**Kick-off memo: robotic lawn mower**

Owners of our 18 V garden tools want their lawn kept short without pushing a machine. We will build them a robotic lawn mower, 40,000 a year, at a works cost of no more than €180 without battery and charging station.

**Work.** It goes over a lawn of 1,000 m² every three days, with a cut at least 160 mm wide. It mows for 1.5 hours on a charge and climbs slopes of 35 %. The owner sets the cutting height from 25 to 55 mm without tools, and the timetable and PIN at the machine, without a phone.

**Size.** At most 650 mm long, 460 mm wide and 300 mm high, to suit our mower garage. At most 10.5 kg with its battery, carried in one hand.

**Surroundings.** It stays outdoors all season in sun, rain and wet clippings: IP24. It will run into trees at full speed. It must notice an obstacle on any side and take no harm.

**Safety.** IEC 60335-2-107 applies. The blades must stand still within 2 s of a press on the stop control or of the machine being lifted.

**It must fit:**
- our slide-in tool battery: 18 V, 5.2 Ah, 118 x 75 x 62 mm, 0.72 kg, with its own sprung latch;
- our charging station: two prongs 68 mm apart, 130 mm above the ground, giving 21 V at 1.5 A;
- the station's boundary wire round the lawn.

**How we work.** We are a plastics moulder with an assembly hall. Our toolroom accepts no more than four side slides in a mould. Assembly is by hand with powered screwdrivers.

## Design

## What the lawn asks

- **Energy.** The pack holds 18 V x 5.2 Ah = 94 Wh. Over 1.5 h that leaves 62 W for everything.
- **Area.** A cut of 0.18 m at 0.31 m/s sweeps 200 m²/h. Charging takes 5.2 Ah / 1.5 A = 3.5 h; I allow 4 h. Three days then hold 13 cycles, or about 3,900 m². That covers the lawn nearly four times, so random paths are enough.
- **Slope.** 35 % is 19.3 degrees. At the 10.5 kg limit, gravity asks 34 N and rolling at 0.15 of the load 15 N. On two wheels of 100 mm radius that is 2.4 N m each.
- **Handling.** I expect 9.2 kg. Twice that weight, 180 N, loads the handle.
- **Collision.** Half of 9.2 kg x (0.31 m/s)² is 0.44 J. Stopped by a spring in 8 mm it peaks at 2 x 0.44 / 0.008 = 110 N; I design for 130 N, which holds only if a spring does all the stopping and the wheels don't push on.

## Layout

| Choice | Taken | Weighed | Why it loses |
|---|---|---|---|
| Steering | two driven rear wheels, two castors in front | steered front axle | one more motor and linkage, and no turn on the spot |
| Cutter | disc with three pivoting blades, 50 W | rigid bar | at an estimated 150 W the pack lasts 94 / 150 = 0.6 h |
| Obstacles | whole shell floats on the chassis | bumper at the nose | misses what the flanks and tail touch in a turn |
| Cutting height | hand dial and cam | motor and spindle | motor, driver and sensor cost money for a rare setting |
| Shell | hood, two skirts, nose, lip | one moulding | the recessed band, wheel arches and dock windows need too many slides |

The battery lies over and behind the axle, which puts about two thirds of the weight on the driven wheels. The cutter stands 183 mm ahead of the axle. A castor wheel swings to within 106 mm of the cutter's axis, so the blade guard ends at 99 mm.

The wheel faces lie 184 mm from the middle. Clearance for the floating arch and the skirt's wall bring the mower to 411 mm wide.

## Wheel drives

Each wheel has a bought 18 V brushless motor on a 150:1 planetary gearbox. 4,500 rpm becomes 30 rpm, or 0.31 m/s. It gives 3 N m lasting and 4.5 N m peak, against the 2.4 N m needed.

The wheel's load must not reach the gearbox, so a 12 mm shaft runs in two 6901 bearings, 12.5 mm apart between centres. With 180 N on one wheel, 23.5 mm outside the outer bearing:

- bending is 180 x 23.5 / 170 mm³ = 25 MPa;
- the outer bearing takes 180 x 36 / 12.5 = 518 N, against a static rating of about 1.4 kN.

Flats 9 mm across drive the wheel. Over 17 mm of hub, 4.5 N m presses the glass-filled plastic with about 25 MPa at the flats' edges. Clippings and water meet a lip seal before the bearings.

## A cutter that moves and stays sealed

The motor drives the disc directly at 3,400 rpm; 0.14 N m x 356 rad/s = 50 W. The blades sweep a radius of 90 mm.

The motor stands in a cup on two 8 mm rods, and a pin on the cup rests on a helical ramp. The ramp climbs 45 mm a turn and the dial turns 320 degrees: 40 mm of travel. The cutter weighs about 10 N, which turns the ramp back with 10 x 45 / 2π = 72 N mm. A greased O-ring under the dial holds it, with an estimated 0.6 N m.

A deep-folded bellows closes the gap between cup and chassis. It must be soft, because only the cutter's weight lowers the cup.

## A shell that gives and reports

Four rubber buffers of 15 x 30 mm carry the shell. In pure shear they have at most 4 x 0.5 MPa x 177 mm² / 27 mm = 13 N/mm; bending makes them softer. Magnets at nose and tail pass over linear Hall sensors, and a shift of 3 mm counts as a collision. At 8 mm a gusseted boss meets a ring on the chassis, before the shell can touch the wheels. By then the buffers have taken at most 0.5 x 13 x 8² = 416 N mm, or 0.42 of the 0.44 J. The wheels push on meanwhile, and 39 N adds 39 x 8 = 312 N mm, so the boss strikes with 0.3 J or more. The force of that blow has to be measured, and nose, boss and ring must be made to bear it before release; the model doesn't have such parts yet. Sideways the shell has about 6 mm.

## Stopping the blades

The stop button is a 100 mm wide lever on two trunnions, so it moves as one wherever it is struck. Its spring gives about 5 N at rest and 10 N when pressed home. Two magnets and two sensors watch it. A press, a lost magnet or a broken lead clears a latch that brakes all motors without the controller.

When the nose is lifted, both castor stems drop 8 mm and their magnets leave two Hall switches. One dropped castor is only a hollow in the lawn. Other lifts, by the tail or a flank, leave at least one castor loaded. For them the main board needs a tilt sensor, which isn't in the model yet. It is to brake the blades at 25 degrees, as it must let the slope's 19.3 pass. Alone it is late: the carrying handle, 434 mm behind the castors' tread, is by then up 434 x sin 25° = 183 mm.

A hand under the skirt pulls the shell up first, and the bump sensors see it. At a flank, 205 mm from the middle, the hand lifts against a tipping line 137 mm on the other side: 90 N x 137 / (137 + 205) = 36 N. Stretched, a buffer has at most 3 x 0.5 MPa x 177 mm² / 27 mm = 10 N/mm, so the shell rises 36 / (4 x 10) = 0.9 mm. That takes the reading from 20 to about 15 mT, and below 17 mT for 0.2 s the blades brake. At the tail the magnet near the hand rises further. A collision that lasts so long stops the blades too, which does no harm. The reading has to be tested.

A lift by the carrying handle or a wheel pulls no shell. The handle needs a grip switch that brakes the blades, which the model doesn't have yet. It has to be worked out how the switch feels fingers anywhere on the 94 mm grip, from below as from the front, how its lead enters the tub without a leak, and what notices a lift by a wheel before 25 degrees.

Disc and rotor have roughly 0.0004 kg m², so 0.14 N m stops them in 0.0004 x 356 / 0.14 = 1 s.

## Keeping water out

Tub and cover close on a 3 mm sponge cord, squeezed by a third and held by 15 screws. A foil bonded over the deck seals all 17 keys. The battery terminals are moulded into the bay, so its end needs no seal. The stop button's well drains to both sides, and a membrane vent evens out the pressure.

## Pieces and processes

At 40,000 a year moulds pay, and ASA stands the sun without paint.

| Pieces | Material | Process and what it asks |
|---|---|---|
| Hood, skirts, nose, lip, tub, cover, handle, dial, plates, stop button, door, catch, wheel caps | ASA | injection moulded; draft, walls mostly 2.5 to 3 mm |
| Lid | smoked PC | injection moulded; display readable through it |
| Battery bay | PC-ABS V0 | moulded round the terminals |
| Drive wheels, clamp ring, cam bridge | PP-GF30 | injection moulded |
| Tyres | TPE | moulded over the wheels |
| Motor cup | PBT-GF30 | moulded, both guide bores reamed |
| Blade disc | PA6-GF30 | moulded, brass inserts |
| Blade guard, castor wheels | PP | moulded; castor halves welded |
| Cam, castor bushes and caps | acetal | moulded; they slide without grease |
| Bellows, dial cap; keymat | EPDM; silicone | pressed |
| Keypad foil | PC film | formed, routed |
| Motor housings | aluminium A380 | die-cast, bearing seat bored |
| Wheel shafts; disc hub | stainless 303; aluminium 6061 | turned |
| Castor stems | stainless 304 | bent rod |
| Blades | stainless 420 | stamped, hardened, ground |
| Blade screws, rain electrodes; stop spring | stainless 304 | cold-headed; coiled |
| Battery terminals; charging contacts | brass; phosphor bronze | stamped, plated |
| Circuit boards | FR4 | reflow soldered |
| Gaskets; door seal | EPDM; foam | die-cut |

Motors, bearings, shaft seals, buffers, magnets, rods, inserts and all other screws are bought.

## Leads

The main board stands on bosses over the tub's floor. Long leads run in moulded forks, and the cutter's lead has a loop for its travel. The cover's leads hang in coils, so it lifts 130 mm while still plugged in. The charging lead parts at a sealed plug under the nose.

## Assembly and service

1. Fit the tub with rods, switch, sockets, handle and castors.
2. Lower the cutter onto the rods; fit bellows, ring and guard from below.
3. Flange on the wheel drives; screw in the boards.
4. Build the cover, plug it in and close it.
5. Fit dial, lid, disc, wheels and battery.
6. Lower the finished shell and screw its buffers from below.

Blades change with three screws from below. The shell comes off with four screws and one plug.

## Check against the memo

- **Area in three days:** met on paper, nearly four passes; to be tested.
- **Cut width:** met, 180 mm against 160.
- **1.5 h on a charge:** 94 Wh / 45 W = 2.1 h at my estimated mean draw; to be tested in thick grass.
- **35 % slope:** torque met, 3 against 2.4 N m. The tyres need a grip of about 0.6; to be tested on wet grass.
- **Cutting height:** met, 20 to 60 mm without tools, where the memo asks 25 to 55.
- **Timetable and PIN at the machine:** provided for by display and 17 keys; software to be tested.
- **Size:** met, about 572 x 411 x 269 mm within 650 x 460 x 300.
- **Mass:** 9.2 kg estimated, 10.5 allowed; to be weighed.
- **One-hand carrying:** met; at 180 N the handle's bar sees about 4 MPa, where ASA yields at some 45, and each of its four screws 45 N in shear.
- **IP24 and a season outdoors:** to be tested.
- **Obstacles and collisions:** taking no harm is missed, as a blow at full speed may exceed the 130 N I design for. Noticing is to be tested: a 3 mm shift may take up to 39 N, near what the tyres can push on wet grass. If they slip first, a smaller shift must count.
- **Blades still in 2 s, and the standard:** missed for a lift by the carrying handle or a wheel, which would stop the blades only at 25 degrees, once the tilt sensor is added. No mower may be released before it stops them sooner. Otherwise 1 to 1.2 s by calculation, with 0.2 s for the lift sensors; to be tested.
- **Battery:** size met, as the bay's narrow end is 79.8 x 63.8 mm for the pack's 75 x 62. It slides on two rails and latches; the memo gives no sizes for rails, latch and terminals, so these have to be compared with the pack's drawing. There is no ejector, so the hand pulls it out.
- **Station:** prongs met; contacts at 68 mm spacing, 124 to 135 mm high, take prongs at 130. Two coils are to hear the wire; their reach has to be tried on a full-size lawn.
- **Four slides:** met; the wheel cap uses all four.
- **Hand assembly:** served by screws throughout the main joints.
- **€180:** not costed; a priced parts list with assembly times has to show it before moulds are ordered. The hand dial, equal wheel drives and unpainted mouldings serve it.

One more limit remains. All motors at their lasting current draw 3.5 + 2 x 1.5 = 6.5 A, and the pack gives 6 A lasting. So in heavy grass the controller slows the wheels until the draw is back under 6 A.

design.py (build123d, millimetres) builds the pieces and their assembly, and ends with product, the parts list, where each made piece names the folder of its shop programs. Its other words: bodies: what moves as one, the first standing still; joins: how the copies of a body hold; joints: a tree, each at 0 in the pose drawn; holds_by: the pair that keeps a setting, or hand, or load; lifted: off the floor for this move; stops: copies that meet at the end of a range; couples: gears, screws, belts and cables; followers: pushed along until they touch; rolls: how it runs on the floor; springs: their two ends; cables: drawn only; order: each copy with the way it comes from, and how far; show: about six seconds of the product at work; along: threaded on before the wire is fixed; yearly: how many are made in a year; spec: the ratings, loads, sizes and flows of such a product; drives: what moves each axis; unit: two parts of one bought reducer or screw. Part 1 of 4:

FILE: design.py
"""Robotic lawn mower: a sealed chassis on two driven wheels and two castors, under a floating shell."""
import functools
import math

from build123d import *

# The nose points to -x, the mower's left side is -y, and the rear axle stands over the origin.

WALL, THIN_WALL, DRAFT = 3, 2.5, 1.5
BOSS_D, PILOT_D, CLEAR_D = 8, 3.1, 4.4  # for thread-forming screws 3.9
SMALL_BOSS_D, SMALL_PILOT_D, SMALL_CLEAR_D = 6, 2.3, 3.3  # for thread-forming screws 2.9
MAGNET, MAGNET_SEAT = (6, 3), 6.15
INSERT, INSERT_HEAD = (5.6, 8), (8, 0.8)  # hole and length of a headed heat-set insert M4
SIDES = (-1, 1)
UP, DOWN, AFT, FORE = (0, 0, 1), (0, 0, -1), (1, 0, 0), (-1, 0, 0)

# ---- Shell. Outlines are control polygons of smooth curves; those in plan are halves, from the nose to the tail.
# Hood, across at x: height of the crown, then crease, knee and foot of the flank (y, z)
HOOD_ROWS = [
    (-420, 161, (103, 156), (122, 132), (138, 100)),
    (-394, 173, (110, 166), (130, 138), (149, 100)),
    (-358, 187, (117, 178), (140, 145), (159, 100)),
    (-305, 204, (124, 195), (147, 158), (165, 102)),
    (-254, 219, (129, 208), (150, 166), (166, 106)),
    (-203, 231, (132, 218), (152, 172), (167, 110)),
    (-153, 240, (133, 227), (155, 181), (169, 116)),
    (-103, 246, (133, 234), (168, 197), (178, 130)),
    (-52, 249, (131, 238), (186, 216), (188, 158)),
    (-2, 250, (124, 240), (190, 226), (192, 182)),
    (49, 249, (114, 239), (187, 228), (189, 192)),
    (100, 243, (98, 235), (178, 228), (181, 196)),
    (148, 234, (80, 228), (166, 226), (170, 197)),
]
CREASE_BLEND, HOOD_END_R, LIP_R = 3, 4, 3
HOOD_PLAN = [(-407, 0), (-406, 55), (-397, 112), (-375, 200), (-300, 230), (40, 230), (88, 192), (116, 166), (126, 135), (137, 80), (140, 35), (140, 0)]
HOOD_EDGE = [(-700, 158), (-430, 158), (-402, 158), (-394, 158), (-386, 152), (-358, 122), (-350, 116), (-338, 118), (-260, 127), (-150, 140), (-112, 148), (-92, 166), (-62, 196), (-20, 212), (40, 213), (105, 214), (170, 222), (400, 222)]
OPENING = [(-285, 0), (-285, 44), (-277, 76), (-261, 89), (-225, 92), (-130, 96), (-30, 92), (45, 82), (72, 75), (79, 55), (82, 25), (82, 0)]
OPENING_LEVEL, OPENING_LIP = 235, 9
BADGE = [(-371, 0), (-370, 35), (-365, 62), (-363, 69), (-354, 69), (-338, 67), (-333, 66), (-334, 58), (-337, 30), (-337, 0)]
BADGE_DEPTH = 1
# Skirt, station by station round one side: foot (x, y), then kick, shoulder, ledge and top (x, y, z)
SKIRT_FOOT, SKIRT_CAP = 25, 270
SKIRT_ROWS = [
    ((-418, 0), (-414, 0, 58), (-404, 0, 146), (-402, 0, 153), (-400, 0, 168)),
    ((-416, 58), (-412, 57, 58), (-402, 54, 146), (-400, 53, 153), (-398, 52, 168)),
    ((-408, 106), (-404, 104, 58), (-396, 100, 146), (-394, 97, 153), (-392, 94, 168)),
    ((-404, 121), (-401, 119, 58), (-393, 110, 146), (-390, 109, 153), (-387, 105, 166)),
    ((-394, 143), (-392, 141, 58), (-388, 134, 94), (-379, 132, 104), (-369.5, 119, 146)),
    ((-386, 152), (-384, 150, 58), (-381, 146, 94), (-372, 138, 103), (-363.5, 124, 140)),
    ((-355, 175), (-354, 172, 58), (-352, 168, 100), (-348, 151, 107), (-345, 142, 130)),
    ((-305, 190), (-304, 186, 58), (-303, 181, 106), (-302, 159, 113), (-302, 151, 132)),
    ((-281, 194), (-283, 190, 57), (-294, 182, 107), (-290, 160, 115), (-290, 152, 133)),
    ((-268, 195), (-269, 180, 55), (-285, 175, 110), (-280, 161, 116), (-280, 153, 134)),
    ((-250, 196), (-250, 180, 55), (-262, 175, 113), (-260, 161, 119), (-260, 153, 136)),
    ((-152, 201), (-152, 184, 52), (-152, 178, 126), (-152, 165, 131), (-152, 157, 150)),
    ((-138, 202), (-138, 185, 52), (-138, 179, 128), (-138, 167, 133), (-138, 159, 153)),
    ((-120, 206), (-118, 204, 56), (-113, 200, 132), (-116, 174, 139), (-116, 164, 160)),
    ((-102, 206), (-101, 205, 58), (-98, 201, 134), (-98, 179, 142), (-98, 168, 172)),
    ((-62, 206), (-62, 205, 58), (-62, 201, 157), (-62, 185, 163), (-62, 172, 203)),
    ((-12, 205), (-12, 204, 58), (-12, 200, 182), (-12, 185, 187), (-12, 174, 217)),
    ((50, 204), (50, 203, 58), (50, 199, 180), (50, 184, 185), (50, 172, 219)),
    ((102, 201), (101, 200, 58), (98, 196, 176), (92, 180, 182), (88, 166, 219)),
    ((126, 193), (125, 191, 58), (121, 186, 176), (112, 171, 182), (106, 157, 219)),
    ((137, 160), (136, 159, 58), (132, 156, 176), (124, 148, 182), (118, 139, 220)),
    ((146, 88), (145, 88, 58), (141, 87, 176), (134, 85, 182), (130, 83, 222)),
    ((149, 35), (148, 35, 58), (144, 35, 176), (137, 35, 182), (133, 35, 222)),
    ((149, 0), (148, 0, 58), (144, 0, 176), (137, 0, 182), (133, 0, 222)),
]
SKIRT_EDGE = [(-700, 66), (-420, 49), (-300, 42), (-125, 38), (-100, 38), (-80, 38), (-74, 46), (-58, 84), (-50, 92), (-20, 103), (14, 116), (40, 117), (116, 118), (150, 106), (400, 106)]
SKIRT_GAP = 0.3
NOSE_TOP = [(-700, 167), (-430, 160.2), (-402, 159.8), (-393, 159.6), (-386, 153), (-364, 129), (-356, 124.5), (-340, 123.5), (-200, 117.5)]
SEAM_X, SEAM_GAP, TAIL_GAP = -302, 0.6, 82
SEAM_SCREW = (-294, 169, 90)
ARCH_R, ARCH_Y = 109, 193.5
# Screws from below, through tabs of the skirt into the hood (x, y, z of the joint)
SKIRT_TABS = [(-280, 147, 123), (-175, 151.5, 135.5), (-128, 156, 142.5), (100, 148, 213), (117, 100, 215)]
NOSE_TABS = [(-380, 97, 150), (-330, 139, 120)]
TAB_W = 14
HOOD_RIBS, HOOD_RIB_DEPTH, HOOD_RIB_Y = [2, 3, 5, 6, 7, 8], 12, 101  # rows that have a rib beneath
DOCK_RECESS = [(-70, 74), (70, 74), (82, 144), (-82, 144)]
DOCK_FLOOR = [(-440, 60), (-412, 60), (-394, 106), (-394, 160), (-440, 160)]
DOCK_Y, DOCK_W, DOCK_Z, DOCK_BACK = 34, 52, (112, 139), -376
LEAD_Y = 41  # holes for the charging leads, behind the contacts
CONTACT_Z, CONTACT_W, CONTACT_T, CONTACT_FOOT, CONTACT_TONGUE, CONTACT_BEND, CONTACT_R = 118, 20, 0.5, 9, 14, 40, 2
LIP_FRONT = [(-66, 38), (66, 38), (82, 48), (122, 50), (120, 74), (70, 74), (54, 66), (-54, 66), (-70, 74), (-120, 74), (-122, 50), (-82, 48)]
LIP_PLAN = [(-424, 0), (-423, 50), (-415, 98), (-402, 130), (-380, 150), (-370, 100), (-370, 50), (-370, 0)]
LIP_SCREWS, LIP_SCREW_Z = [(-405, 0), (-398, 92), (-398, -92)], 60
FLOAT = 8  # the shell gives so far when it meets something
# Rubber buffers that carry the shell: their feet, their size and their stud
POSTS, POST, POST_PLATE, POST_STUD, POST_TAP_DEPTH = [(-250, 128, 154), (88, 128, 175)], (15, 30), 1.5, 10, 5
POST_TOWER, POST_BRACKET = (11.5, 18), 12  # bore and outside of a tower, and its bracket's reach round it
BUMP_X, BUMP_BOSS_D, BUMP_GAP, BUMP_RING_H = (-322, 89), (11.5, 9.5), 1.5, 9  # the magnets at nose and tail

# ---- Chassis
CHASSIS_X, CHASSIS_Y, CHASSIS_R = (-350, 108), 112, 26
FLOOR_Z, TROUGH_Z, TROUGH_X, SPLIT_Z, SHOULDER_Z = 98, 68, 46, 134, 158
RIM_W, CORD_D, GROOVE_W, GROOVE_DEPTH, CORD_OUT, EAR_OUT, EAR_W = 5, 3, 4.2, 2, 1.1, 8.5, 14
EAR_X, EAR_Y = (-315, -215, -140, -65, 65), 75
BOARD_Z, BOARD_T = 116, 1.6
MAIN_X, MAIN_SIZE, MAIN_HOLES = -82, (100, 164), [(x, y) for x in (-44, 24) for y in (-76, 0, 76)]
COIL_X, COIL_SIZE, COIL_HOLES = -316, (40, 104), [(0, s * 46) for s in SIDES]
HALL_SIZE, HALL_PITCH, LINEAR_PITCH = (44, 16), 34, 36
# Plugs, in each board's own coordinates
MOTOR_STAGES = {"LEFT": -55, "CUT": -22, "RIGHT": 55}
MAIN_PLUGS = {"PACK": (42.5, 9), "SWITCH": (20, 13), "DOCK": (43, 30), "USB": (-1, 17), "DISPLAY": (-26, -26), "COILS": (-44, -62), "RAIN": (-44, -16),
              "LIFT_LEFT": (-44, -49), "BUMP": (-44, 40), "STOP": (-44, -33), "LIFT_RIGHT": (-44, 62),
              **{f"{name}_PHASES": (43.5, y - 4) for name, y in MOTOR_STAGES.items()}, **{f"{name}_HALLS": (41, y + 12) for name, y in MOTOR_STAGES.items()}}
COIL_PLUG, HALL_PLUG, PANEL_PLUG, PLUG_PITCH, PACK_PITCH = (13, -34), (7, -4.4), (-38, 22), 3.96, (5.5, 4.2)
SWITCH_AT, USB_AT, VENT_AT, SOCKET_AT = (71, -22), (71, 22), (-275, 30), (-335, 0)
SOCKET_Z = (7, 10)  # the charging socket's reach into the tub, and its plug's under it
FORK_X, FORK_Y, FORK_SLOT, FORK_Z, CLIP_SLOT = (-225, -150), 94, 8, (112, 130), 2.6  # guides of the leads, in the tub and under the cover
HANDLE_X, HANDLE_Y, HANDLE_Z, HANDLE_ARM_Y, HANDLE_SCREW_X = (122, 146), 77, (86, 116), 58, (72, 94)
GRIP_ROOM = (87, 47, 122)  # front, half width and roof of the recess that the fingers take behind the handle

# ---- Console
CONSOLE = [(-256, 0), (-256, 50), (-255, 77), (-244, 83), (-215, 86), (-130, 90), (-30, 87), (40, 77), (63, 68), (69, 52), (72, 25), (72, 0)]
LEDGE = [(-500, 215), (-262, 215), (-235, 217), (-190, 225), (-130, 234), (-50, 240), (20, 241), (80, 239), (300, 230)]
DECK_Z, DECK_X, DECK_Y = 213, -121, 64
DIAL_PLATE, DIAL_PLATE_Z, DIAL_PLATE_SCREWS = (120, 122), 218.5, [(sx * 43, sy * 46) for sx in SIDES for sy in SIDES]
DIAL_D, DIAL_TOP, GRIP_TOP, GRIP_W, DIAL_TURN, TICKS = 96, 227, 239, 14, 160, 9
DIAL_STOP_R, DIAL_LUG = (38, 41), 8  # radii of the end stop, and half the angle of the dial's lug
KEYPAD_X, KEYPAD_Y, KEYPAD_SEAT, KEYPAD_Z = (-113, 56), 58, 243, 248.5
KEYPAD_SCREWS = [(x, s * 50) for x in (-105, 3) for s in SIDES]
KEY_DECK_X, KEY_DECK, KEY_DECK_R, KEY_DECK_Z = -53, (100, 102), 12, 245.2
BEZEL, FOIL_IN = (94, 96), 1
FOIL_T, EMBOSS, KEY_DOME_R = 0.254, 0.4, 34  # overlay film of 0.01 inch, and height and radius of the keys' domes
PANEL_X, PANEL_SIZE, PANEL_Z, PANEL_HOLES = -52, (84, 92), 234.5, [(-37, -40), (-37, 40), (37, -40), (27.5, 30)]
LCD_X, LCD_WINDOW, KEY_D, SWITCH_H, MAT_T, MAT_GRIP = -57, (31, 56), 10, 2.1, 1.2, 0.25
KEYS = [*((x, s * 38) for s in SIDES for x in (-72, -59, -46)), (-27, -35), *((x, y) for x in (-31, -18) for y in range(-19, 38, 14))]
STOP_X, STOP_SIZE, STOP_TOP, STOP_PAD = 32, (28, 100), 268, (15, 74, 1)
# The stop button is a lever on two trunnions, with a magnet for each of its two channels
STOP_PIVOT, STOP_SWING, STOP_AXLE_D, STOP_ARM_Y, TRUNNION_L, STOP_TAIL_X = (2, 243.5), 10, 4.6, 36, 6.5, 52
STOP_MAGNET, STOP_MAGNET_AT, STOP_WELL_Z = (10, 3), (37, 25, 238), 230
DRAIN_X, DRAIN_W = 42, 6  # the stop button's well drains to both sides
RAIL, RAIL_H = [(-55, 59.5), (8, 59.5), (8, 62), (-55, 67)], 1.4
BEAD_X, BEAD_IN, BEAD_W, BEAD_H = (-225, 25), 14.5, 2.5, 1.4
RAIN = [(-76, -82), (-62, -82)]
RAIN_Z = 240
# Lid, across at x: half width, height of the shoulder and of the raised middle
LID_ROWS = [(-282, 68, 220, 223), (-255, 74, 228, 232), (-228, 76, 234, 241), (-183, 78, 243, 249), (-120, 79, 252, 257), (-60, 78, 255, 260), (0, 74, 256, 261), (40, 69, 255, 259), (78, 62, 252, 254)]
LID_PLAN = [(-274, 0), (-272, 38), (-262, 64), (-250, 80), (-235, 100), (-100, 120), (30, 100), (55, 74), (64, 58), (67, 40), (69, 20), (69, 0)]
LID_HINGE, LID_ARM_Y, LID_ARM_W, LID_OPEN = (-264, 211), 32, 4, 92
LID_LUG_W, LID_PITCH, LID_CATCH, CATCH_GAP = 3.5, 8.1, (61.2, 0, 239.3), 0.6
LID_GATE, LID_RIB_X, LID_RIB_Y, LID_RIB_H = (-130, 79.5, 233.8), (-252, -222), 56, 3
PIN_D, PIN_L, LID_PIN_L, PIN_SEAT = 3, 12, 20, 2.98

# ---- Battery bay; the pack is a slide-in tool battery
HUMP_Y, HUMP_Z = 66, 226
BAY_Z, BAY_MOUTH, BAY_X, BAY_DRAFT = 178, (82, 66), (11, 120), 0.6
BAY_FLANGE, BAY_SCREWS, COLLAR_X = (118, 82), [(sy * 53, sz * 33) for sy in SIDES for sz in SIDES], 116
PACK, RAIL_Z, RAIL_Y = (118, 75, 62), 20, 31
LATCH_X, LATCH_W, LATCH_TRAVEL, TONGUE_X = (123, 128), 18, 2.5, 131  # the window that the pack's own latch snaps into
TERMINAL_Y, TERMINAL_Z, TERMINAL_T, TERMINAL_GRIP = (-16, 0, 16), 24, 1.2, 6
DOOR_SIZE, DOOR_X, DOOR_HINGE, DOOR_LUG_Z, DOOR_OPEN = (92, 77), 138, (127, -53), 22, 133
DOOR_SEAL, DOOR_SEAL_R, DOOR_SEAL_W, DOOR_SEAL_T, DOOR_SEAL_SET = (86, 71), 3, 4.5, 3, 2
CATCH_Y, CATCH_R, CATCH_RAMP = 55, 22, (13, 1.6)  # the ramp's inner radius and its rise

# ---- Wheels and their drives; distances are along the axle, from the middle
WHEEL_R, TYRE_W, TRACK = 100, 34, 326
RIM_R, TREAD_R, LUGS, CAP_R, CAP_SEAT_R = 88, 93, 28, 80, 73
GEAR_D, GEAR_RATIO, GEAR_SCREW_R, MOTOR_END, GEAR_END, GEAR_FACE = 42, 150, 18, 22, 72, 120
COLLAR_Y, GASKET_T, GASKET_SET = 122, 1.5, 1.2
DRIVE_SCREWS = [(sx * 30, sz * 16) for sx in SIDES for sz in SIDES]
BEARING, BEARING_Y, SEAL_W, HOUSING_END = (12, 24, 6), (124, 136.5), 6, 151  # 6901-2RS
CIRCLIP_T, CIRCLIP_GROOVE = 1.2, (25.2, 1.3)  # DIN 472, 24 x 1.2
SHAFT_Y, SHAFT_FLATS, SHAFT_COLLAR_D, HUB_Y, SOCKET_L = (108, 170.1), 9, 14.5, 153, 12

# ---- Castors
CASTOR_X, CASTOR_Y, CASTOR_R, CASTOR_W, TRAIL, CASTOR_DROP = -324, 86, 35, 36, 24, 8
STEM_D, STEM_BEND, STEM_KNEE_Z, STEM_SIDE, STEM_TOP, STEM_END = 8, 12, 82, 34, 131.5, 24
TOWER_Z, BUSH_D, BUSH_TOP, BUSH_ANGLE, CROSS_PIN, CROSS_PIN_Z = 136, 14, 114, 28, (2, 12), 126.5

# ---- Cutter, drawn at a cutting height of 40
CUTTER_X, CUT_Z, LIFT = -183, 40, 20
BLADE, BLADE_PIVOT_R, BLADE_TIP, BLADE_HOLE, BLADE_BEVEL, BLADES = (35, 18, 0.6), 64, 25.5, 6.3, 15, 3
DISC_R, DISC_Z, DISC_SCREW_R, HUB_FLANGE_D, HUB_D, HUB_TOP, HUB_FLANGE_T, HUB_SPIGOT_D = 75, 41, 15, 40, 18, 56, 6, 16
GUARD_R, GUARD_Z, GUARD_SEAT, GUARD_SCREW_R = 99, 42, 54, 29
CUP_Z, CUP_R, CUP_TOP, CUP_DRAFT = 60, 34, 180, 0.75
CUTTER_D, CUTTER_L, CUTTER_SCREW_R, CUTTER_SHAFT_D, KEY_W = 57, 56, 19, 8, 2
GUIDE_Y, GUIDE_D, GUIDE_L, GUIDE_BORE, GUIDE_EAR_Z, GUIDE_Z = 54, 8, 100, 8.2, (150, 180), 106
MOTOR_O_RING, MOTOR_O_RING_DEPTH, MOTOR_O_RING_W = (48, 1.5), 1.15, 2.1
CAM_R, CAM_Z, CAM_MID, CAM_LEAD, FOLLOWER_D = 27, 150, 178, 45, 5
BRIDGE_X, BRIDGE_NECK_R, ROD_CAP_D, ROD_CAP_SLOT = (-24, 12), 10.5, 13, 1.2
BELLOWS_R, BELLOWS_T, BELLOWS_FLANKS, BELLOWS_Z, FOLD_R = (32.5, 58.5), 1, 7, (63.5, 94), 1  # to the corners of the folds, which are rounded
BELLOWS_BEAD, BEAD_GROOVE, CUFF_Z, BAND_T = (58.7, 2.5), (57, 60.6, 1.9), (55, 61), 0.6
FLOOR_HOLE_D, CLAMP_R, CLAMP_RING_R, CLAMP_T, CLAMP_H = 76, 65, (55.8, 72), 4, 8


# ---- Features that the pieces share

def join(*solids):
    add(list(solids))


def cut(*solids):
    add(list(solids), mode=Mode.SUBTRACT)


def keep(solid):
    add(solid, mode=Mode.INTERSECT)


def slope(degrees):
    return math.tan(math.radians(degrees))


def polar(r, degrees):
    return r * math.cos(math.radians(degrees)), r * math.sin(math.radians(degrees))


def rect(x0, x1, y0, y1):
    (x0, x1), (y0, y1) = sorted((x0, x1)), sorted((y0, y1))
    return [(x0, y0), (x1, y0), (x1, y1), (x0, y1)]


def centred(size, x=0, y=0):
    return rect(x - size[0] / 2, x + size[0] / 2, y - size[1] / 2, y + size[1] / 2)


def strip(a, b, width):
    """The outline of a rib from a to b."""
    a, b = Vector(a), Vector(b)
    side = Vector(0, 0, 1).cross(b - a).normalized() * (width / 2)
    return [tuple(p)[:2] for p in (a - side, b - side, b + side, a + side)]


def inset(points, by):
    """An open polygon moved to its right-hand side."""
    normals = [Vector(b[1] - a[1], a[0] - b[0]).normalized() for a, b in zip(points, points[1:])]
    pairs = zip([normals[0], *normals], [*normals, normals[-1]])
    return [tuple(Vector(p) + (m + n) * (by / (1 + m.dot(n))))[:2] for p, (m, n) in zip(points, pairs)]


def outline(points, r, by=0.0, least=0.3):
    """An anticlockwise polygon with corners of radius r, drawn in by so much."""
    ring = [Vector(p) for p in inset([points[-1], *points, points[0]], -by)[1:-1]]
    if not r:
        return Wire.make_polygon(ring)
    arcs = []
    for a, b, c in zip([ring[-1], *ring], ring, [*ring[1:], ring[0]]):
        u, v = (a - b).normalized(), (c - b).normalized()
        half, radius = math.radians(u.get_angle(v)) / 2, max(r - by if v.cross(u).Z > 0 else r + by, least)
        arcs.append((b + u * (radius / math.tan(half)), b + (u + v).normalized() * (radius / math.sin(half) - radius), b + v * (radius / math.tan(half))))
    return Wire([e for arc, after in zip(arcs, [*arcs[1:], arcs[0]]) for e in (Edge.make_three_point_arc(*arc), Edge.make_line(arc[2], after[0]))])


def pad(points, r, z0, z1, by=0.0, draft=DRAFT, on=Plane.XY):
    """An outline extruded from z0 to z1 on a plane; it narrows on the way by the draft, or widens if that is negative."""
    high = abs(z1 - z0)
    if draft < 0:
        return pad(points, r, z1, z0, by + high * slope(draft), -draft, on)
    face = Face(outline(points, r, by, 0.3 + high * slope(draft)))
    solid = Solid.extrude_taper(face, (0, 0, high), draft) if draft else Solid.extrude(face, (0, 0, high))
    return (solid if z1 > z0 else solid.mirror(Plane.XY)).moved(on.location * Pos(0, 0, z0))


def peg(at, d, length, way=UP, draft=1.0):
    """A round boss that narrows from its start by the draft, or widens if that is negative."""
    plane = Plane(at, z_dir=way)
    return Solid.make_cone(d / 2, d / 2 - length * slope(draft), length, plane) if draft else Solid.make_cylinder(d / 2, length, plane)


def rod(at, d, length, way=UP):
    return peg(at, d, length, way, 0)


def pilot(at, d, depth, way=UP):
    """The cored hole of a thread-forming screw."""
    return peg(at, d + 0.1, depth, way, 0.6)


def rib(a, b, z0, z1, width=2.0):
    return pad(strip(a, b, width), 0, z0, z1, draft=0.5)


def turned(profile, r=0.0):
    """An anticlockwise profile (radius, z) revolved about z."""
    return Solid.revolve(Face(outline(profile, r)).moved(Plane.XZ.location), 360, Axis.Z)


def around(solid, count, start=0):
    return [solid.rotate(Axis.Z, start + k * 360 / count) for k in range(count)]


def two_flats(d, across, z0, z1):
    return (rod((0, 0, z0), d, z1 - z0) & pad(centred((across, 2 * d)), 0, z0, z1, draft=0)).solid()


def curve(points):
    """A smooth curve from the first point to the last that rounds off the corners between them."""
    spans = len(points) - 2
    return Edge.make_bspline(points, [0, 0, *range(spans + 1), spans, spans], 2)


def loop(half):
    """A closed outline, symmetric about y = 0, from the points (x, y, z) of one half."""
    return Wire([curve(half), curve([(x, -y, z) for x, y, z in half][::-1])])


def plan_prism(half, z0, z1, by=0.0, draft=DRAFT, level=0.0):
    """A half outline, drawn in by so much at the level, between two heights; it narrows upward by the draft."""
    ring = lambda z: inset([(half[1][0], -half[1][1]), *half, (half[-2][0], -half[-2][1])], by + (z - level) * slope(draft))[1:-1]
    return Solid.make_loft([loop([(x, y, z) for x, y in ring(z)]) for z in (z0, z1)], ruled=True)


def under(profile, lift=0.0, reach=400, floor=-200):
    """All that lies under a side profile (x, z); with a high floor, all that lies over it."""
    line = [(x, -reach, z + lift) for x, z in profile]
    corners = [line[-1], (line[-1][0], -reach, floor), (line[0][0], -reach, floor), line[0]]
    return Solid.extrude(Face(Wire([curve(line), *(Edge.make_line(a, b) for a, b in zip(corners, corners[1:]))])), (0, 2 * reach, 0))


def over(profile, lift=0.0):
    return under(profile, lift, floor=500)


def both_sides(points):
    return [(x, s * y, *rest) for x, y, *rest in points for s in SIDES]


# ---- Shell. A form is a piece's outer body, or what lies so far inside it.

def hood_section(row, by):
    x, crown, crease, knee, foot = row
    frame = [foot, knee, crease, (0, 2 * crown - crease[1])]
    f, k, c, t = (Vector(x, y, z) for y, z in inset([(-y, z) for y, z in frame] + frame[-2::-1], by)[:4])
    a, b = (c + (p - c).normalized() * CREASE_BLEND for p in (k, t))
    other = lambda p: Vector(p.X, -p.Y, p.Z)
    runs = [(f, k, a), (a, c, b), (b, t, other(b)), (other(b), other(c), other(a)), (other(a), other(k), other(f))]
    return Wire([*(Edge.make_bezier(*run) for run in runs), Edge.make_line(other(f), f)])


@functools.cache
def hood_loft(by=0.0):
    return Solid.make_loft([hood_section(row, by) for row in HOOD_ROWS])


def hood_form(by=0.0):
    return (hood_loft(by) & plan_prism(HOOD_PLAN, 80, 270, by, 5, 190)).solid()


def hood_opening(by=0.0, draft=-2):
    return plan_prism(OPENING, 185, 280, by, draft, OPENING_LEVEL)


def lip_level(lift=0.0):
    """All that lies under the lower edge of the lip round the hood's opening."""
    return under([(x, crown - OPENING_LIP - 3) for x, crown, *_ in HOOD_ROWS], lift)


def hood_bosses():
    """Foot of each boss under the hood, its diameter and that of its hole."""
    return [*((p, BOSS_D - 1, PILOT_D) for p in both_sides(SKIRT_TABS + NOSE_TABS)), *(((x, y, z + POST[1] + INSERT_HEAD[1]), 10.6, CLEAR_D) for x, y, z in both_sides(POSTS))]


def bump_magnets():
    return [(x, 0, roof + BUMP_GAP) for x, roof in zip(BUMP_X, (SHOULDER_Z, HUMP_Z))]


def bump_gussets():
    """Webs that tie the boss at the nose, which takes a collision, to the hood's skin and to the ribs before and behind it."""
    x, low, fore, aft = BUMP_X[0], SHOULDER_Z + BUMP_RING_H + 2, HOOD_ROWS[2][0] + 2, HOOD_ROWS[3][0] + 2
    along = pad([(fore - 1, low), (x + 6, low), (aft + 1, low + 15), (aft + 1, 230), (fore - 1, 230)], 0, -5, 5, draft=0, on=Plane.XZ)
    across = pad([(-6, low), (6, low), (50, low + 30), (50, 230), (-50, 230), (-50, low + 30)], 0, x - 5, x + 5, draft=0, on=Plane.YZ)
    return [(pad(strip(a, b, 1.6), 0, low - 1, 215, draft=-0.5) & side).solid() for a, b, side in (((fore, 0), (aft, 0), along), ((x, -48), (x, 48), across))]


def depth_to(solid, at, way=UP):
    """How far the solid's last face lies from a point."""
    return max((p - Vector(at)).dot(Vector(way)) for p, _ in solid.find_intersection_points(Axis(at, way)))


def up_to(wall, hole, at):
    """An upright hole, ended on a slant where it meets the wall's inside."""
    point, normal = max(wall.find_intersection_points(Axis(at, UP)), key=lambda hit: hit[0].Z)
    return hole.split(Plane(point, z_dir=normal), Keep.BOTTOM).split(Plane.XY.offset(point.Z + 2), Keep.BOTTOM)


def make_hood():
    with BuildPart() as room:
        join(hood_form(WALL))
        cut((hood_opening(-WALL, -3) - lip_level()).solid())
        for p, d, _ in hood_bosses():
            cut(peg(p, d, 75, UP, -0.6))
        for x, y, z in both_sides(SKIRT_TABS[:3] + NOSE_TABS[1:]):
            cut(pad(strip((x, y), (x, y * 1.15), 1.8), 0, z + 6, z + 50, draft=-0.5))
        cut(*(peg(at, d - 0.1, 50, UP, -0.6) for at, d in zip(bump_magnets(), BUMP_BOSS_D)))
        for gusset in bump_gussets():
            cut(gusset)
        for x, _, (_, crease), *_ in (HOOD_ROWS[k] for k in HOOD_RIBS):
            spans = [(-200, 200)] if x < OPENING[0][0] else [(s * HOOD_RIB_Y, s * 200) for s in SIDES]
            cut(*(pad(strip((x + 2, a), (x + 2, b), 1.4), 0, crease - HOOD_RIB_DEPTH, crease + 20, draft=-0.5) for a, b in spans))
    with BuildPart() as hood:
        join(hood_form())
        fillet([e for e in hood.edges() if (e.bounding_box().max.X < -340 and e.center().Z > 101) or (e.bounding_box().min.X > 60 and e.center().Z > 200)], HOOD_END_R)
        cut(under(HOOD_EDGE))
        cut((plan_prism(BADGE, 170, 210, 0, -5, 190) - hood_loft(BADGE_DEPTH)).solid())
        cut(room.part)
        cut(hood_opening())
        # Bosses that reach below the hood's edge
        join(*(peg(p, d, 12, UP, -0.6) for p, d, _ in hood_bosses()))
        cut(*(up_to(hood_loft(WALL), pilot(p, hole + 0.1, 45), p) for p, _, hole in hood_bosses()))
        cut(*(rod((x, y, z + POST[1]), INSERT[0], INSERT[1] + 0.5) for x, y, z in both_sides(POSTS)))
        for x, y, z in bump_magnets():
            cut(rod((x, y, z), MAGNET_SEAT, MAGNET[1]), up_to(hood_loft(WALL), peg((x, y, z + MAGNET[1]), 5.4, 45, UP, 0.6), (x, y, z)))
    return hood.part


@functools.cache
def skirt_form(by=0.0, kick=None):
    """Up to the kick the form may lie at a depth of its own."""
    net = [[Vector(*foot, SKIRT_FOOT), *map(Vector, rest), Vector(-150 + 0.95 * (rest[-1][0] + 150), 0.94 * rest[-1][1], SKIRT_CAP)] for foot, *rest in SKIRT_ROWS]
    net = [[Vector(p.X, -p.Y, p.Z) for p in net[1]], *net, [Vector(p.X, -p.Y, p.Z) for p in net[-2]]]
    rings = []
    for k in range(6):
        ring, depth = [], kick if kick and k < 2 else by
        for i in range(1, len(net) - 1):
            ups = [net[i][j + 1] - net[i][j] for j in (k - 1, k) if 0 <= j < 5]
            normals = [(net[j + 1][k] - net[j][k]).cross(up).normalized() for j in (i - 1, i) for up in ups]
            shift = Vector()
            for _ in range(12):
                shift += sum((n * (depth - n.dot(shift)) for n in normals), Vector()) / len(normals)
            p = net[i][k] + shift
            ring.append((p.X, p.Y if net[i][k].Y else 0, p.Z if 0 < k < 5 else net[i][k].Z + (by if k else -by)))
        rings.append(loop(ring))
    return Solid.make_loft(rings, ruled=True)


def wheel_arch():
    return (rod((0, 100, WHEEL_R), 2 * ARCH_R, 120, (0, 1, 0)) & pad(rect(-120, 120, 110, ARCH_Y), 0, WHEEL_R + 10, 230, draft=3.5)).solid()


def tab_outline(x, y, reach=22):
    """A tab from its screw out to the skirt's wall."""
    out = Vector(0, 1) if x < 0 else Vector(1, 1.2 if y > 120 else 0.15).normalized()
    return strip(Vector(x, y) - out * (TAB_W / 2 - 1), Vector(x, y) + out * reach, TAB_W)


@functools.cache
def make_right_skirt():
    seam_x, seam_y, seam_z = SEAM_SCREW
    with BuildPart() as room:
        join((skirt_form(WALL) & pad(rect(SEAM_X - 5, 170, TAIL_GAP - 5, 230), 0, 10, 240, draft=0)).solid())
        cut(*(pad(tab_outline(x, y), 3, z - WALL, z, draft=0) for x, y, z in SKIRT_TABS))
        # Boss for the nose's screw
        cut(peg(SEAM_SCREW, BOSS_D - 1, 30, UP, -0.6), pad(strip((seam_x, seam_y), (seam_x, 200), 1.6), 0, seam_z + 2, seam_z + 30, draft=-0.5))
    with BuildPart() as skirt:
        join((skirt_form() & pad(rect(SEAM_X, 170, TAIL_GAP, 230), 0, 10, 240, draft=0)).solid())
        cut(under(SKIRT_EDGE), over(HOOD_EDGE, -SKIRT_GAP))
        cut(room.part)
        cut(*(pad(tab_outline(x, y), 0, z, z + 8, -0.5, -3) for x, y, z in SKIRT_TABS))
        cut(wheel_arch())
        cut(*(rod((x, y, z - 5), CLEAR_D, 6) for x, y, z in SKIRT_TABS))
        cut(up_to(skirt_form(WALL), pilot(SEAM_SCREW, PILOT_D, 25), SEAM_SCREW))
    return skirt.part


def make_left_skirt():
    with BuildPart() as skirt:
        join(make_right_skirt().mirror(Plane.XZ))
    return skirt.part


def nose_hollows(by=0.0):
    """The docking recess, its two windows and the seats of the lip."""
    floor = pad(DOCK_FLOOR, 0, -120, 120, -by, 0, Plane.XZ)
    recess = (pad(DOCK_RECESS, 7, DOCK_FLOOR[2][0] + 5, -430, 1 - by, -15, Plane.YZ) & floor).solid()
    windows = [pad(rect(s * DOCK_Y - DOCK_W / 2, s * DOCK_Y + DOCK_W / 2, *DOCK_Z), 3, -400, DOCK_BACK + by, -by, DRAFT, Plane.YZ) for s in SIDES]
    seats = [peg((x + by, y, LIP_SCREW_Z), BOSS_D + 2 + 2 * by, 25, FORE, -1.5) for x, y in LIP_SCREWS]
    return [recess, *windows, *seats]


def nose_form(by=0.0, past=0.0):
    with BuildPart() as form:
        join((skirt_form(by) & pad(rect(-440, SEAM_X - SEAM_GAP + past, -220, 220), 0, 10, 200, draft=0)).solid())
        for hollow in nose_hollows(by):
            cut(hollow)
    return form.part


def make_nose():
    seam_x, seam_y, seam_z = SEAM_SCREW
    shelf = lambda s, reach: rect(s * (seam_y - TAB_W / 2), s * reach, seam_z - THIN_WALL, seam_z)
    with BuildPart() as room:
        join(nose_form(WALL, 5))
        for tx, ty, tz in both_sides(NOSE_TABS):
            cut(pad(rect(ty - TAB_W / 2, ty + TAB_W / 2, tz - WALL, tz) if tx < -350 else rect(ty * 0.95, ty * 1.2, tz - WALL, tz), 0, tx + 7, tx - 45, 0.05, -0.5, Plane.YZ))
        for s in SIDES:
            cut(pad(shelf(s, 200), 0, SEAM_X - SEAM_GAP, SEAM_X - 75, -0.08, -0.5, Plane.YZ))
            cut(peg((DOCK_BACK + 9, s * DOCK_Y, CONTACT_Z), SMALL_BOSS_D, 8, FORE, -1))
    with BuildPart() as nose:
        join(nose_form())
        cut(under(SKIRT_EDGE), over(NOSE_TOP))
        cut(room.part)
        join(*(pad(shelf(s, seam_y + TAB_W / 2), 0, SEAM_X - SEAM_GAP, seam_x + 5, -0.08, 0.5, Plane.YZ) for s in SIDES))
        cut(*(pad(rect(ty - CLEAR_D / 2, ty + CLEAR_D / 2, tz - 5, tz + 2), 0, tx - 2.2, tx + 9, draft=-1, on=Plane.YZ) for tx, ty, tz in both_sides([*NOSE_TABS, SEAM_SCREW])))
        cut(*(rod((x - 1, ly, LIP_SCREW_Z), CLEAR_D, 5, AFT) for x, ly in LIP_SCREWS))
        cut(*(pilot((DOCK_BACK - 1, s * DOCK_Y, CONTACT_Z), SMALL_PILOT_D, 11, AFT) for s in SIDES))
        cut(*(rod((DOCK_BACK - 1, s * LEAD_Y, CONTACT_Z), 3, 5, AFT) for s in SIDES))
    return nose.part


def lip_form(by=0.0):
    return (pad(LIP_FRONT, 5, -385, -430, by - 0.3, 2, Plane.YZ) & plan_prism(LIP_PLAN, 20, 90, by, 6, 55)).solid()


def lip_back(by=0.2):
    """The nose's front as the lip meets it."""
    return (skirt_form(-by) & pad(rect(-440, -360, -150, 150), 0, 28, 90, draft=0)).solid()


def make_lip():
    with BuildPart() as lip:
        join(lip_form())
        fillet([e for e in lip.edges() if e.bounding_box().max.X < -386], LIP_R)
        cut(lip_back(), lip_form(THIN_WALL))
        for x, y in LIP_SCREWS:
            reach = depth_to(lip_form(THIN_WALL), (x, y, LIP_SCREW_Z), FORE)
            join(peg((x, y, LIP_SCREW_Z), BOSS_D - 0.5, reach + 1.3, FORE, -1))
            cut(pilot((x, y, LIP_SCREW_Z), PILOT_D, reach - 0.8, FORE))
    return lip.part


def make_charging_contact():
    """A leaf that the station's prong presses; the origin is on its screw hole, and the tongue rises toward +y."""
    knee, turn = CONTACT_FOOT - 4, math.radians(CONTACT_BEND)
    with BuildPart() as contact:
        with BuildSketch(Plane.YZ):
            with BuildLine():
                Line((-4, CONTACT_T), (knee, CONTACT_T))
                bend = CenterArc((knee, CONTACT_T + CONTACT_R), CONTACT_R, -90, CONTACT_BEND)
                tongue = PolarLine(bend @ 1, CONTACT_TONGUE, CONTACT_BEND)
                out = Vector(math.sin(turn), -math.cos(turn)) * CONTACT_T
                Polyline(tongue @ 1, tongue @ 1 + out, bend @ 1 + out)
                CenterArc((knee, CONTACT_T + CONTACT_R), CONTACT_R + CONTACT_T, -90, CONTACT_BEND)
                Polyline((knee, 0), (-4, 0), (-4, CONTACT_T))
            make_face()
        extrude(amount=CONTACT_W / 2, both=True)
        cut(rod((0, 0, -1), SMALL_CLEAR_D, 2))
    return contact.part


# ---- Chassis

CHASSIS = rect(*CHASSIS_X, -CHASSIS_Y, CHASSIS_Y)
FLOOR_TOP, RIM_TOP = FLOOR_Z + WALL, SPLIT_Z - GROOVE_DEPTH
# Screws round the cover: place, and the way in to the wall
EARS = [*(((x, s * (CHASSIS_Y + EAR_OUT)), (0, -s)) for x in EAR_X for s in SIDES),
        *(((CHASSIS_X[0] - EAR_OUT, y), (1, 0)) for y in (-EAR_Y, 0, EAR_Y)), *(((CHASSIS_X[1] + EAR_OUT, s * EAR_Y), (-1, 0)) for s in SIDES)]
CASTOR_BOSSES = [(CASTOR_X + k * polar(HALL_PITCH / 2, BUSH_ANGLE)[0], s * (CASTOR_Y + k * polar(HALL_PITCH / 2, BUSH_ANGLE)[1])) for s in SIDES for k in SIDES]
CLAMP_SCREWS = [polar(CLAMP_R, 45 * (k + 0.5)) for k in range(8)]
BOARD_BOSSES = [*((MAIN_X + x, y) for x, y in MAIN_HOLES), *((COIL_X + x, y) for x, y in COIL_HOLES)]
HANDLE_SCREWS = [(x, s * HANDLE_ARM_Y) for x in HANDLE_SCREW_X for s in SIDES]
TOWER_TOP = TOWER_Z + WALL + 2


def tub_form(by=0.0, past=0.0):
    side = [(-400, FLOOR_Z), (-TROUGH_X - 6, FLOOR_Z), (-TROUGH_X, TROUGH_Z), (TROUGH_X, TROUGH_Z), (TROUGH_X + 6, FLOOR_Z), (160, FLOOR_Z), (160, 200), (-400, 200)]
    with BuildPart() as form:
        join(pad(CHASSIS, CHASSIS_R, SPLIT_Z + past, TROUGH_Z - 5, by - past * slope(1), 1))
        keep(pad(side, 7, -150, 150, by, 0, Plane.XZ))
        front, half, roof = GRIP_ROOM
        cut(pad(rect(front, 140, -half, half), 8, FLOOR_Z - 1, roof + by, -by, 1))
    return form.part


def rim_band(inner, outer, z0, z1, draft=1):
    """A band round the chassis, between two distances outside its wall."""
    return (pad(CHASSIS, CHASSIS_R, z0, z1, -outer, draft) - pad(CHASSIS, CHASSIS_R, z0, z1, -inner, -draft)).solid()


def drive_collar(s):
    """The seat of a wheel drive on the tub's side: a ring, four bosses and their ribs."""
    out, foot = (0, s, 0), CHASSIS_Y - 2
    parts = [peg((0, s * foot, WHEEL_R), GEAR_D + 8.6, COLLAR_Y - foot, out)]
    for x, z in DRIVE_SCREWS:
        parts.append(peg((x, s * foot, WHEEL_R + z), BOSS_D + 0.4, COLLAR_Y + GASKET_SET - foot, out))
        parts.append(pad(strip((0.68 * x, WHEEL_R + 0.68 * z), (x, WHEEL_R + z), 2.2), 0, -s * foot, -s * (COLLAR_Y - 1), draft=0.5, on=Plane.XZ))
    return parts


def drive_bore(s):
    return peg((0, s * (COLLAR_Y + 1), WHEEL_R), GEAR_D + 2.2, 18, (0, -s, 0), 0.6)


def fork(x, y, z0, z1, slot, slot_z):
    """A guide for leads that run along the chassis; it rises from z0, and its slot is open at z1."""
    return (pad(centred((2.4, slot + 7), x, y), 0, z0, z1, draft=0.5) - pad(centred((6, slot), x, y), 0, slot_z, z1, draft=-0.5)).solid()


def make_tub():
    foot = FLOOR_TOP - 1
    with BuildPart() as tub:
        join(tub_form(), rim_band(-2, RIM_W, SPLIT_Z, RIM_TOP - WALL))
        for (x, y), (dx, dy) in EARS:
            join(peg((x, y, SPLIT_Z), BOSS_D + 0.2, 14, DOWN), rib((x, y), (x + 10.5 * dx, y + 10.5 * dy), RIM_TOP - 1, SPLIT_Z - 13))
        join(*drive_collar(-1), *drive_collar(1))
        cut(tub_form(WALL, 1))
        cut(rim_band(CORD_OUT - GROOVE_W / 2, CORD_OUT + GROOVE_W / 2, SPLIT_Z, RIM_TOP))
        # Towers of the castors, bosses of the guide rods, boards, clamp ring and handle, and ribs
        join(*(peg((CASTOR_X, s * CASTOR_Y, foot), BUSH_D + 6.6, TOWER_Z + WALL - foot, UP, 0.6) for s in SIDES),
             *(peg((x, y, foot), BOSS_D + 0.6, TOWER_TOP - foot, UP, 0.6) for x, y in CASTOR_BOSSES),
             *(peg((CUTTER_X, s * GUIDE_Y, foot), GUIDE_D + 6.4, GUIDE_EAR_Z[0] - LIFT - foot, UP, 0.6) for s in SIDES),
             *(peg((x, y, foot), BOSS_D + 0.4, BOARD_Z - foot) for x, y in BOARD_BOSSES),
             *(peg((x, y, foot), BOSS_D + 0.4, 12) for x, y in [*HANDLE_SCREWS, *((CUTTER_X + x, y) for x, y in CLAMP_SCREWS)]))
        wall = CHASSIS_Y - 2
        join(*(rib((x, -wall), (x, wall), foot, FLOOR_TOP + 6) for x in (-290, CUTTER_X - CLAMP_SCREWS[0][0], -100)),
             *(fork(x, s * FORK_Y, foot, FORK_Z[1], FORK_SLOT, FORK_Z[0]) for x in FORK_X for s in SIDES),
             *(rib((CUTTER_X, s * (GUIDE_Y + 5)), (CUTTER_X, s * wall), foot, FLOOR_TOP + 9) for s in SIDES))
        cut(*(pilot((x, y, SPLIT_Z), PILOT_D, 15, DOWN) for (x, y), _ in EARS),
            *(pilot((x, y, BOARD_Z), PILOT_D, BOARD_Z - FLOOR_TOP + 0.5, DOWN) for x, y in BOARD_BOSSES),
            *(pilot((x, y, FLOOR_Z), PILOT_D, 12) for x, y in [*HANDLE_SCREWS, *((CUTTER_X + x, y) for x, y in CLAMP_SCREWS)]),
            *(pilot((x, y, z), PILOT_D, 20.5, way) for x, y in CASTOR_BOSSES for z, way in ((FLOOR_Z, UP), (TOWER_TOP, DOWN))),
            *(peg((CASTOR_X, s * CASTOR_Y, FLOOR_Z), BUSH_D + 0.5, TOWER_Z - FLOOR_Z, UP, 0.6) for s in SIDES),
            *(peg((CUTTER_X, s * GUIDE_Y, GUIDE_Z), GUIDE_D + 0.1, 30, UP, -0.6) for s in SIDES),
            *(peg((CUTTER_X, s * GUIDE_Y, FLOOR_TOP), GUIDE_D - 2, 6, UP, -0.6) for s in SIDES))
        cut(*(drive_bore(s) for s in SIDES),
            *(pilot((x, s * (COLLAR_Y + GASKET_SET), WHEEL_R + z), PILOT_D, 11.8, (0, -s, 0)) for x, z in DRIVE_SCREWS for s in SIDES))
        # Openings for the cutter, the main switch, the USB socket, the vent and the charging socket
        cut(rod((CUTTER_X, 0, FLOOR_Z), FLOOR_HOLE_D, WALL), pad(centred((19.2, 12.9), *SWITCH_AT), 0, FLOOR_Z, FLOOR_TOP, draft=0),
            rod((*USB_AT, FLOOR_Z), 20.2, WALL), rod((*VENT_AT, FLOOR_Z), 5, WALL), rod((*SOCKET_AT, FLOOR_Z), 10, WALL))
    return tub.part


def make_cord_seal():
    """Closed-cell sponge cord, spliced to a ring; the cover squeezes it by a third."""
    path = outline(CHASSIS, CHASSIS_R, -CORD_OUT)
    with BuildPart() as seal:
        with BuildSketch(Plane(path @ 0, z_dir=path % 0)):
            Circle(CORD_D / 2)
        sweep(path=path)
    return seal.part


STOP_WELL = rect(STOP_X - STOP_SIZE[0] / 2 - 5, STOP_TAIL_X + 1, -STOP_SIZE[1] / 2 - 3, STOP_SIZE[1] / 2 + 3)
PANEL, LCD_BODY = centred(PANEL_SIZE, PANEL_X), (LCD_WINDOW[0] + 4, LCD_WINDOW[1] + 6)
PLATE_X = DECK_X - 3 - DIAL_PLATE[0] / 2
# The linear Hall boards hang under the magnets: place, and the height of the wall's outside there
LINEAR_SEATS = {"BUMP_FRONT": (BUMP_X[0], 0, SHOULDER_Z - 4, SHOULDER_Z), "BUMP_REAR": (BUMP_X[1], 0, HUMP_Z - 4, HUMP_Z),
                **{name: (STOP_MAGNET_AT[0], s * STOP_MAGNET_AT[1], STOP_WELL_Z - 4.5, STOP_WELL_Z) for name, s in zip(("STOP_A", "STOP_B"), SIDES)}}
LINEAR_BOSSES = [(x, y + s * LINEAR_PITCH / 2, z, wall) for x, y, z, wall in LINEAR_SEATS.values() for s in SIDES]
COVER_SPLIT, ROD_CAP_TOP = SPLIT_Z + WALL, GUIDE_Z + GUIDE_L + WALL


def cover_form(by=0.0, past=0.0):
    with BuildPart() as form:
        join(pad(CHASSIS, CHASSIS_R, SPLIT_Z - past, SHOULDER_Z - by, by - past * slope(DRAFT)),
             pad(rect(0, CHASSIS_X[1], -HUMP_Y, HUMP_Y), 10, SPLIT_Z - past, HUMP_Z - by, by - past * slope(DRAFT)))
        join((plan_prism(CONSOLE, SHOULDER_Z - 8, 250, by, DRAFT, 238) & under(LEDGE, -by)).solid())
        join(pad(centred(KEY_DECK, KEY_DECK_X), KEY_DECK_R, 228, KEY_DECK_Z - by, by))
        cut(pad(rect(-300, DECK_X, -DECK_Y, DECK_Y), 15, DECK_Z - by, 250, -by, -2), pad(STOP_WELL, 6, STOP_WELL_Z - by, 250, -by, -1))
        cut(pad(centred((DRAIN_W, 2 * CHASSIS_Y), DRAIN_X), 0, STOP_WELL_Z - by, 250, -by, -1))
    return form.part


def bay_window(by=0.0, x0=COLLAR_X + 1, x1=100, draft=0.5):
    return pad(centred(BAY_MOUTH, 0, BAY_Z), 4, x0, x1, by - WALL, draft, Plane.YZ)


def ear_gussets(x, y, dx, dy):
    """Two ribs from the cover's wall out along a screw's ear, on either side of its head."""
    inward, side, top = Vector(dx, dy), Vector(-dy, dx) * (EAR_W / 2 - 1.6), COVER_SPLIT + 11
    slant = Plane(Vector(x, y, top) + inward * EAR_OUT, z_dir=Vector(UP) - inward)
    return [rib(Vector(x, y) + side * s - inward * 2.5, Vector(x, y) + side * s + inward * (EAR_OUT + 2), COVER_SPLIT - 1, top, 1.8).split(slant, Keep.BOTTOM) for s in SIDES]


def post_tower(x, y, z):
    """A bracket with a hollow tower, whose roof takes the screw of a rubber buffer from below, and two ribs to the wall."""
    wall, s = math.copysign(CHASSIS_Y - 6, y), math.copysign(1, y)
    return [pad(rect(x - POST_BRACKET, x + POST_BRACKET, wall, y + s * POST_BRACKET), 4, SPLIT_Z, COVER_SPLIT, draft=1), peg((x, y, z), POST_TOWER[1], z - COVER_SPLIT + 1, DOWN, -1),
            *(rib((x + k * 6, wall), (x + k * 6, y - s * 5), COVER_SPLIT - 1, min(z, SHOULDER_Z) - 1, 2.4) for k in SIDES)]


def on_ledge(solid, high):
    """What stands so high over the console's ledge."""
    return ((solid & under(LEDGE, high)) - under(LEDGE, -1)).solids()


def stop_point(x, z):
    """Where a point of the stop button lies when it is pressed home."""
    return tuple(Vector(STOP_PIVOT) + (Vector(x, z) - Vector(STOP_PIVOT)).rotate(Axis.Z, -STOP_SWING))[:2]

def make_cover():
    (hinge_x, hinge_z), (pivot_x, pivot_z) = LID_HINGE, STOP_PIVOT
    deck_screws = [(PLATE_X + x, y) for x, y in DIAL_PLATE_SCREWS]
    panel_top, ring_r = PANEL_Z + BOARD_T, BUMP_BOSS_D[0] / 2 + FLOAT
    with BuildPart() as room:
        join(cover_form(WALL, 1), peg((STOP_X, 0, STOP_WELL_Z - WALL - 1), 2.6, 8))
        join(*(pad(rect(pivot_x - 12, pivot_x - 5.2, s * (STOP_ARM_Y + 2), s * (STOP_ARM_Y + TRUNNION_L - 1)), 0, pivot_z - 8, KEY_DECK_Z - WALL - 0.2) for s in SIDES))
        cut(*(peg((CUTTER_X, s * GUIDE_Y, DECK_Z - 1), ROD_CAP_D + 5, 7.5, DOWN) for s in SIDES),
            peg((CUTTER_X, 0, DECK_Z - 1), 26, 6, DOWN), peg(Vector(LID_CATCH) - (0, 0, 1), 10.6, 4.2, DOWN),
            *(peg((x, y, DECK_Z - 1), SMALL_BOSS_D + 0.3, 8.5, DOWN) for x, y in deck_screws),
            *(peg((x, y, KEYPAD_SEAT), SMALL_BOSS_D + 0.3, 11, DOWN) for x, y in KEYPAD_SCREWS),
            *(peg((PANEL_X + x, y, KEY_DECK_Z - 1), SMALL_BOSS_D, KEY_DECK_Z - 1 - panel_top, DOWN) for x, y in PANEL_HOLES),
            *(peg((x, y, wall - 1), SMALL_BOSS_D + 0.2, wall - 1 - z, DOWN) for x, y, z, wall in LINEAR_BOSSES),
            *(fork(x, FORK_Y + 5, SHOULDER_Z - 1, SHOULDER_Z - 11, CLIP_SLOT, SHOULDER_Z - 4) for x in FORK_X))
    with BuildPart() as cover:
        join(cover_form(), rim_band(-2, RIM_W, SPLIT_Z, COVER_SPLIT))
        join(*(pad(strip((x - 4.5 * dx, y - 4.5 * dy), (x + 9 * dx, y + 9 * dy), EAR_W), 2, SPLIT_Z, COVER_SPLIT, draft=1) for (x, y), (dx, dy) in EARS))
        join(*(gusset for at, inward in EARS for gusset in ear_gussets(*at, *inward)))
        for at in both_sides(POSTS):
            join(*post_tower(*at))
        # The ring that stops the shell, with slots that drain it
        ring = turned([(ring_r - 0.1, SHOULDER_Z - 1), (ring_r + 2.6, SHOULDER_Z - 1), (ring_r + 2.4, SHOULDER_Z + BUMP_RING_H), (ring_r + 0.05, SHOULDER_Z + BUMP_RING_H)])
        join((ring - pad(centred((50, 3)), 0, SHOULDER_Z, SHOULDER_Z + 10, draft=-1).rotate(Axis.Z, 55)).solid().moved(Pos(BUMP_X[0], 0)))
        join(*(peg((x, y, wall - 1), SMALL_BOSS_D + 0.2, z + 9 - wall + 1) for x, y, z, wall in LINEAR_BOSSES))
        # Lugs of the lid; its front edge stops on them just past the upright
        for y in (s * LID_ARM_Y + k * LID_PITCH for s in SIDES for k in (-1, 0, 1)):
            join(pad(rect(hinge_x - 4.1, CONSOLE[0][0] - 0.2, y - LID_LUG_W / 2, y + LID_LUG_W / 2), 0, hinge_z + 3.6, SHOULDER_Z - 1, draft=-0.5))
        # Rails beside the keypad, and a bead inside each edge of the lid that keeps rain out
        bead = plan_prism(CONSOLE, 210, 245, BEAD_IN, 1, 238) - plan_prism(CONSOLE, 209, 246, BEAD_IN + BEAD_W, -1, 238)
        join(*on_ledge(bead & pad(rect(*BEAD_X, -CHASSIS_Y, CHASSIS_Y), 0, 205, 250, draft=1), BEAD_H))
        join(*(rail for s in SIDES for rail in on_ledge(pad([(x, s * y) for x, y in RAIL][::s], 1, 236, 245, draft=1), RAIL_H)))
        # Seats of the dial's O-ring, the keypad plate and the rain electrodes
        join(peg((CUTTER_X, 0, DECK_Z - 1), 26, 2.5))
        join(*((peg((x, y, KEYPAD_SEAT), SMALL_BOSS_D + 0.6, 12, DOWN, -1) - under(LEDGE, -1.5)).solid() for x, y in KEYPAD_SCREWS),
             *(peg((x, y, RAIN_Z), 5.4, 3, DOWN, -1) for x, y in RAIN))
        # Bearings of the stop button, the peg of its spring, and the ribs that its tail lands on
        for s in SIDES:
            span, seat = (s * (STOP_ARM_Y + 0.4), s * (STOP_ARM_Y + TRUNNION_L + 0.5)), STOP_AXLE_D + 0.4
            slot = pad(centred((seat, 2 * CHASSIS_Y), pivot_x), 0, pivot_z, KEYPAD_Z, draft=-1).fuse(rod((pivot_x, -CHASSIS_Y, pivot_z), seat, 2 * CHASSIS_Y, (0, 1, 0)))
            join((pad(rect(pivot_x - 6.5, pivot_x + 5, *span), 0, pivot_z - 4.5, KEY_DECK_Z - 0.2, draft=1) - slot).solid())
            join(rib((STOP_TAIL_X - 4, s * (STOP_ARM_Y - 3)), (STOP_TAIL_X + 2, s * (STOP_ARM_Y - 3)), STOP_WELL_Z - 1, stop_point(STOP_TAIL_X, pivot_z)[1], 2.4))
        join(peg((STOP_X, 0, STOP_WELL_Z - 1), 5.4, 7))
        # Collar and bosses of the battery bay
        join(bay_window(-WALL, COLLAR_X, CHASSIS_X[1] - 3.5, -0.5),
             *(peg((COLLAR_X + GASKET_SET, y, BAY_Z + z), BOSS_D, 12.5, FORE, -1) for y, z in BAY_SCREWS))
        cut(room.part)
        cut(bay_window(), peg((CUTTER_X, 0, DECK_Z - 8), 20.3, 10, UP, 0.6))
        cut(pad(centred(LCD_WINDOW, LCD_X), 1, KEY_DECK_Z - WALL, KEY_DECK_Z, draft=-1), *(peg((x, y, KEY_DECK_Z - WALL), KEY_D - 0.1, WALL, UP, -1) for x, y in KEYS))
        cut(*(rod((x, y, SPLIT_Z), CLEAR_D, WALL) for (x, y), _ in EARS),
            *(hole for x, y, z in both_sides(POSTS) for hole in (peg((x, y, z - WALL), POST_TOWER[0], z - SPLIT_Z, DOWN, -1), rod((x, y, z), CLEAR_D, WALL, DOWN))),
            # One rod cap sits in a round socket, the other in a slot that takes up the shrinkage between them
            peg((CUTTER_X, -GUIDE_Y, ROD_CAP_TOP + 0.4), ROD_CAP_D + 0.1, 8, DOWN, -1),
            pad(centred((ROD_CAP_D + 0.1, ROD_CAP_D + ROD_CAP_SLOT), CUTTER_X, GUIDE_Y), ROD_CAP_D / 2 - 0.5, ROD_CAP_TOP + 0.4, ROD_CAP_TOP - 7.6, draft=-1),
            *(pilot((x, y, DECK_Z), SMALL_PILOT_D, 8, DOWN) for x, y in deck_screws),
            *(pilot((x, y, KEYPAD_SEAT), SMALL_PILOT_D, 9, DOWN) for x, y in KEYPAD_SCREWS),
            *(pilot((PANEL_X + x, y, panel_top), SMALL_PILOT_D, 7.2) for x, y in PANEL_HOLES),
            *(pilot((x, y, z), SMALL_PILOT_D, 7.2) for x, y, z, _ in LINEAR_BOSSES),
            *(rod((x, y, RAIN_Z), 2.45, 7, DOWN) for x, y in RAIN),
            *(pilot((COLLAR_X + GASKET_SET, y, BAY_Z + z), PILOT_D, 11, FORE) for y, z in BAY_SCREWS),
            *(rod((hinge_x, s * LID_ARM_Y - 11, hinge_z), PIN_D + 0.2, 22, (0, 1, 0)) for s in SIDES),
            rod(Vector(LID_CATCH) - (0, 0, MAGNET[1]), MAGNET_SEAT, 2 * MAGNET[1]))
    return cover.part


def handle_form(by=0.0, past=0.0):
    low, top = HANDLE_Z
    side = [(HANDLE_X[0], low - 10), (HANDLE_X[1] + 1, low - 10), (HANDLE_X[1], top - 12), (HANDLE_X[1] - 12, top), (HANDLE_X[0] + 1.5, top)]
    bar = (pad(side, 4, -100, 100, by, 0, Plane.XZ) & pad(rect(100, 170, -HANDLE_Y, HANDLE_Y), 0, low - past, top + 5, by, 2)).solid()
    arms = [pad(rect(HANDLE_SCREW_X[0] - 11, HANDLE_X[0] + 12, s * HANDLE_ARM_Y - 11, s * HANDLE_ARM_Y + 11), 6, low - past, FLOOR_Z - by, by) for s in SIDES]
    return bar.fuse(*arms).solid()
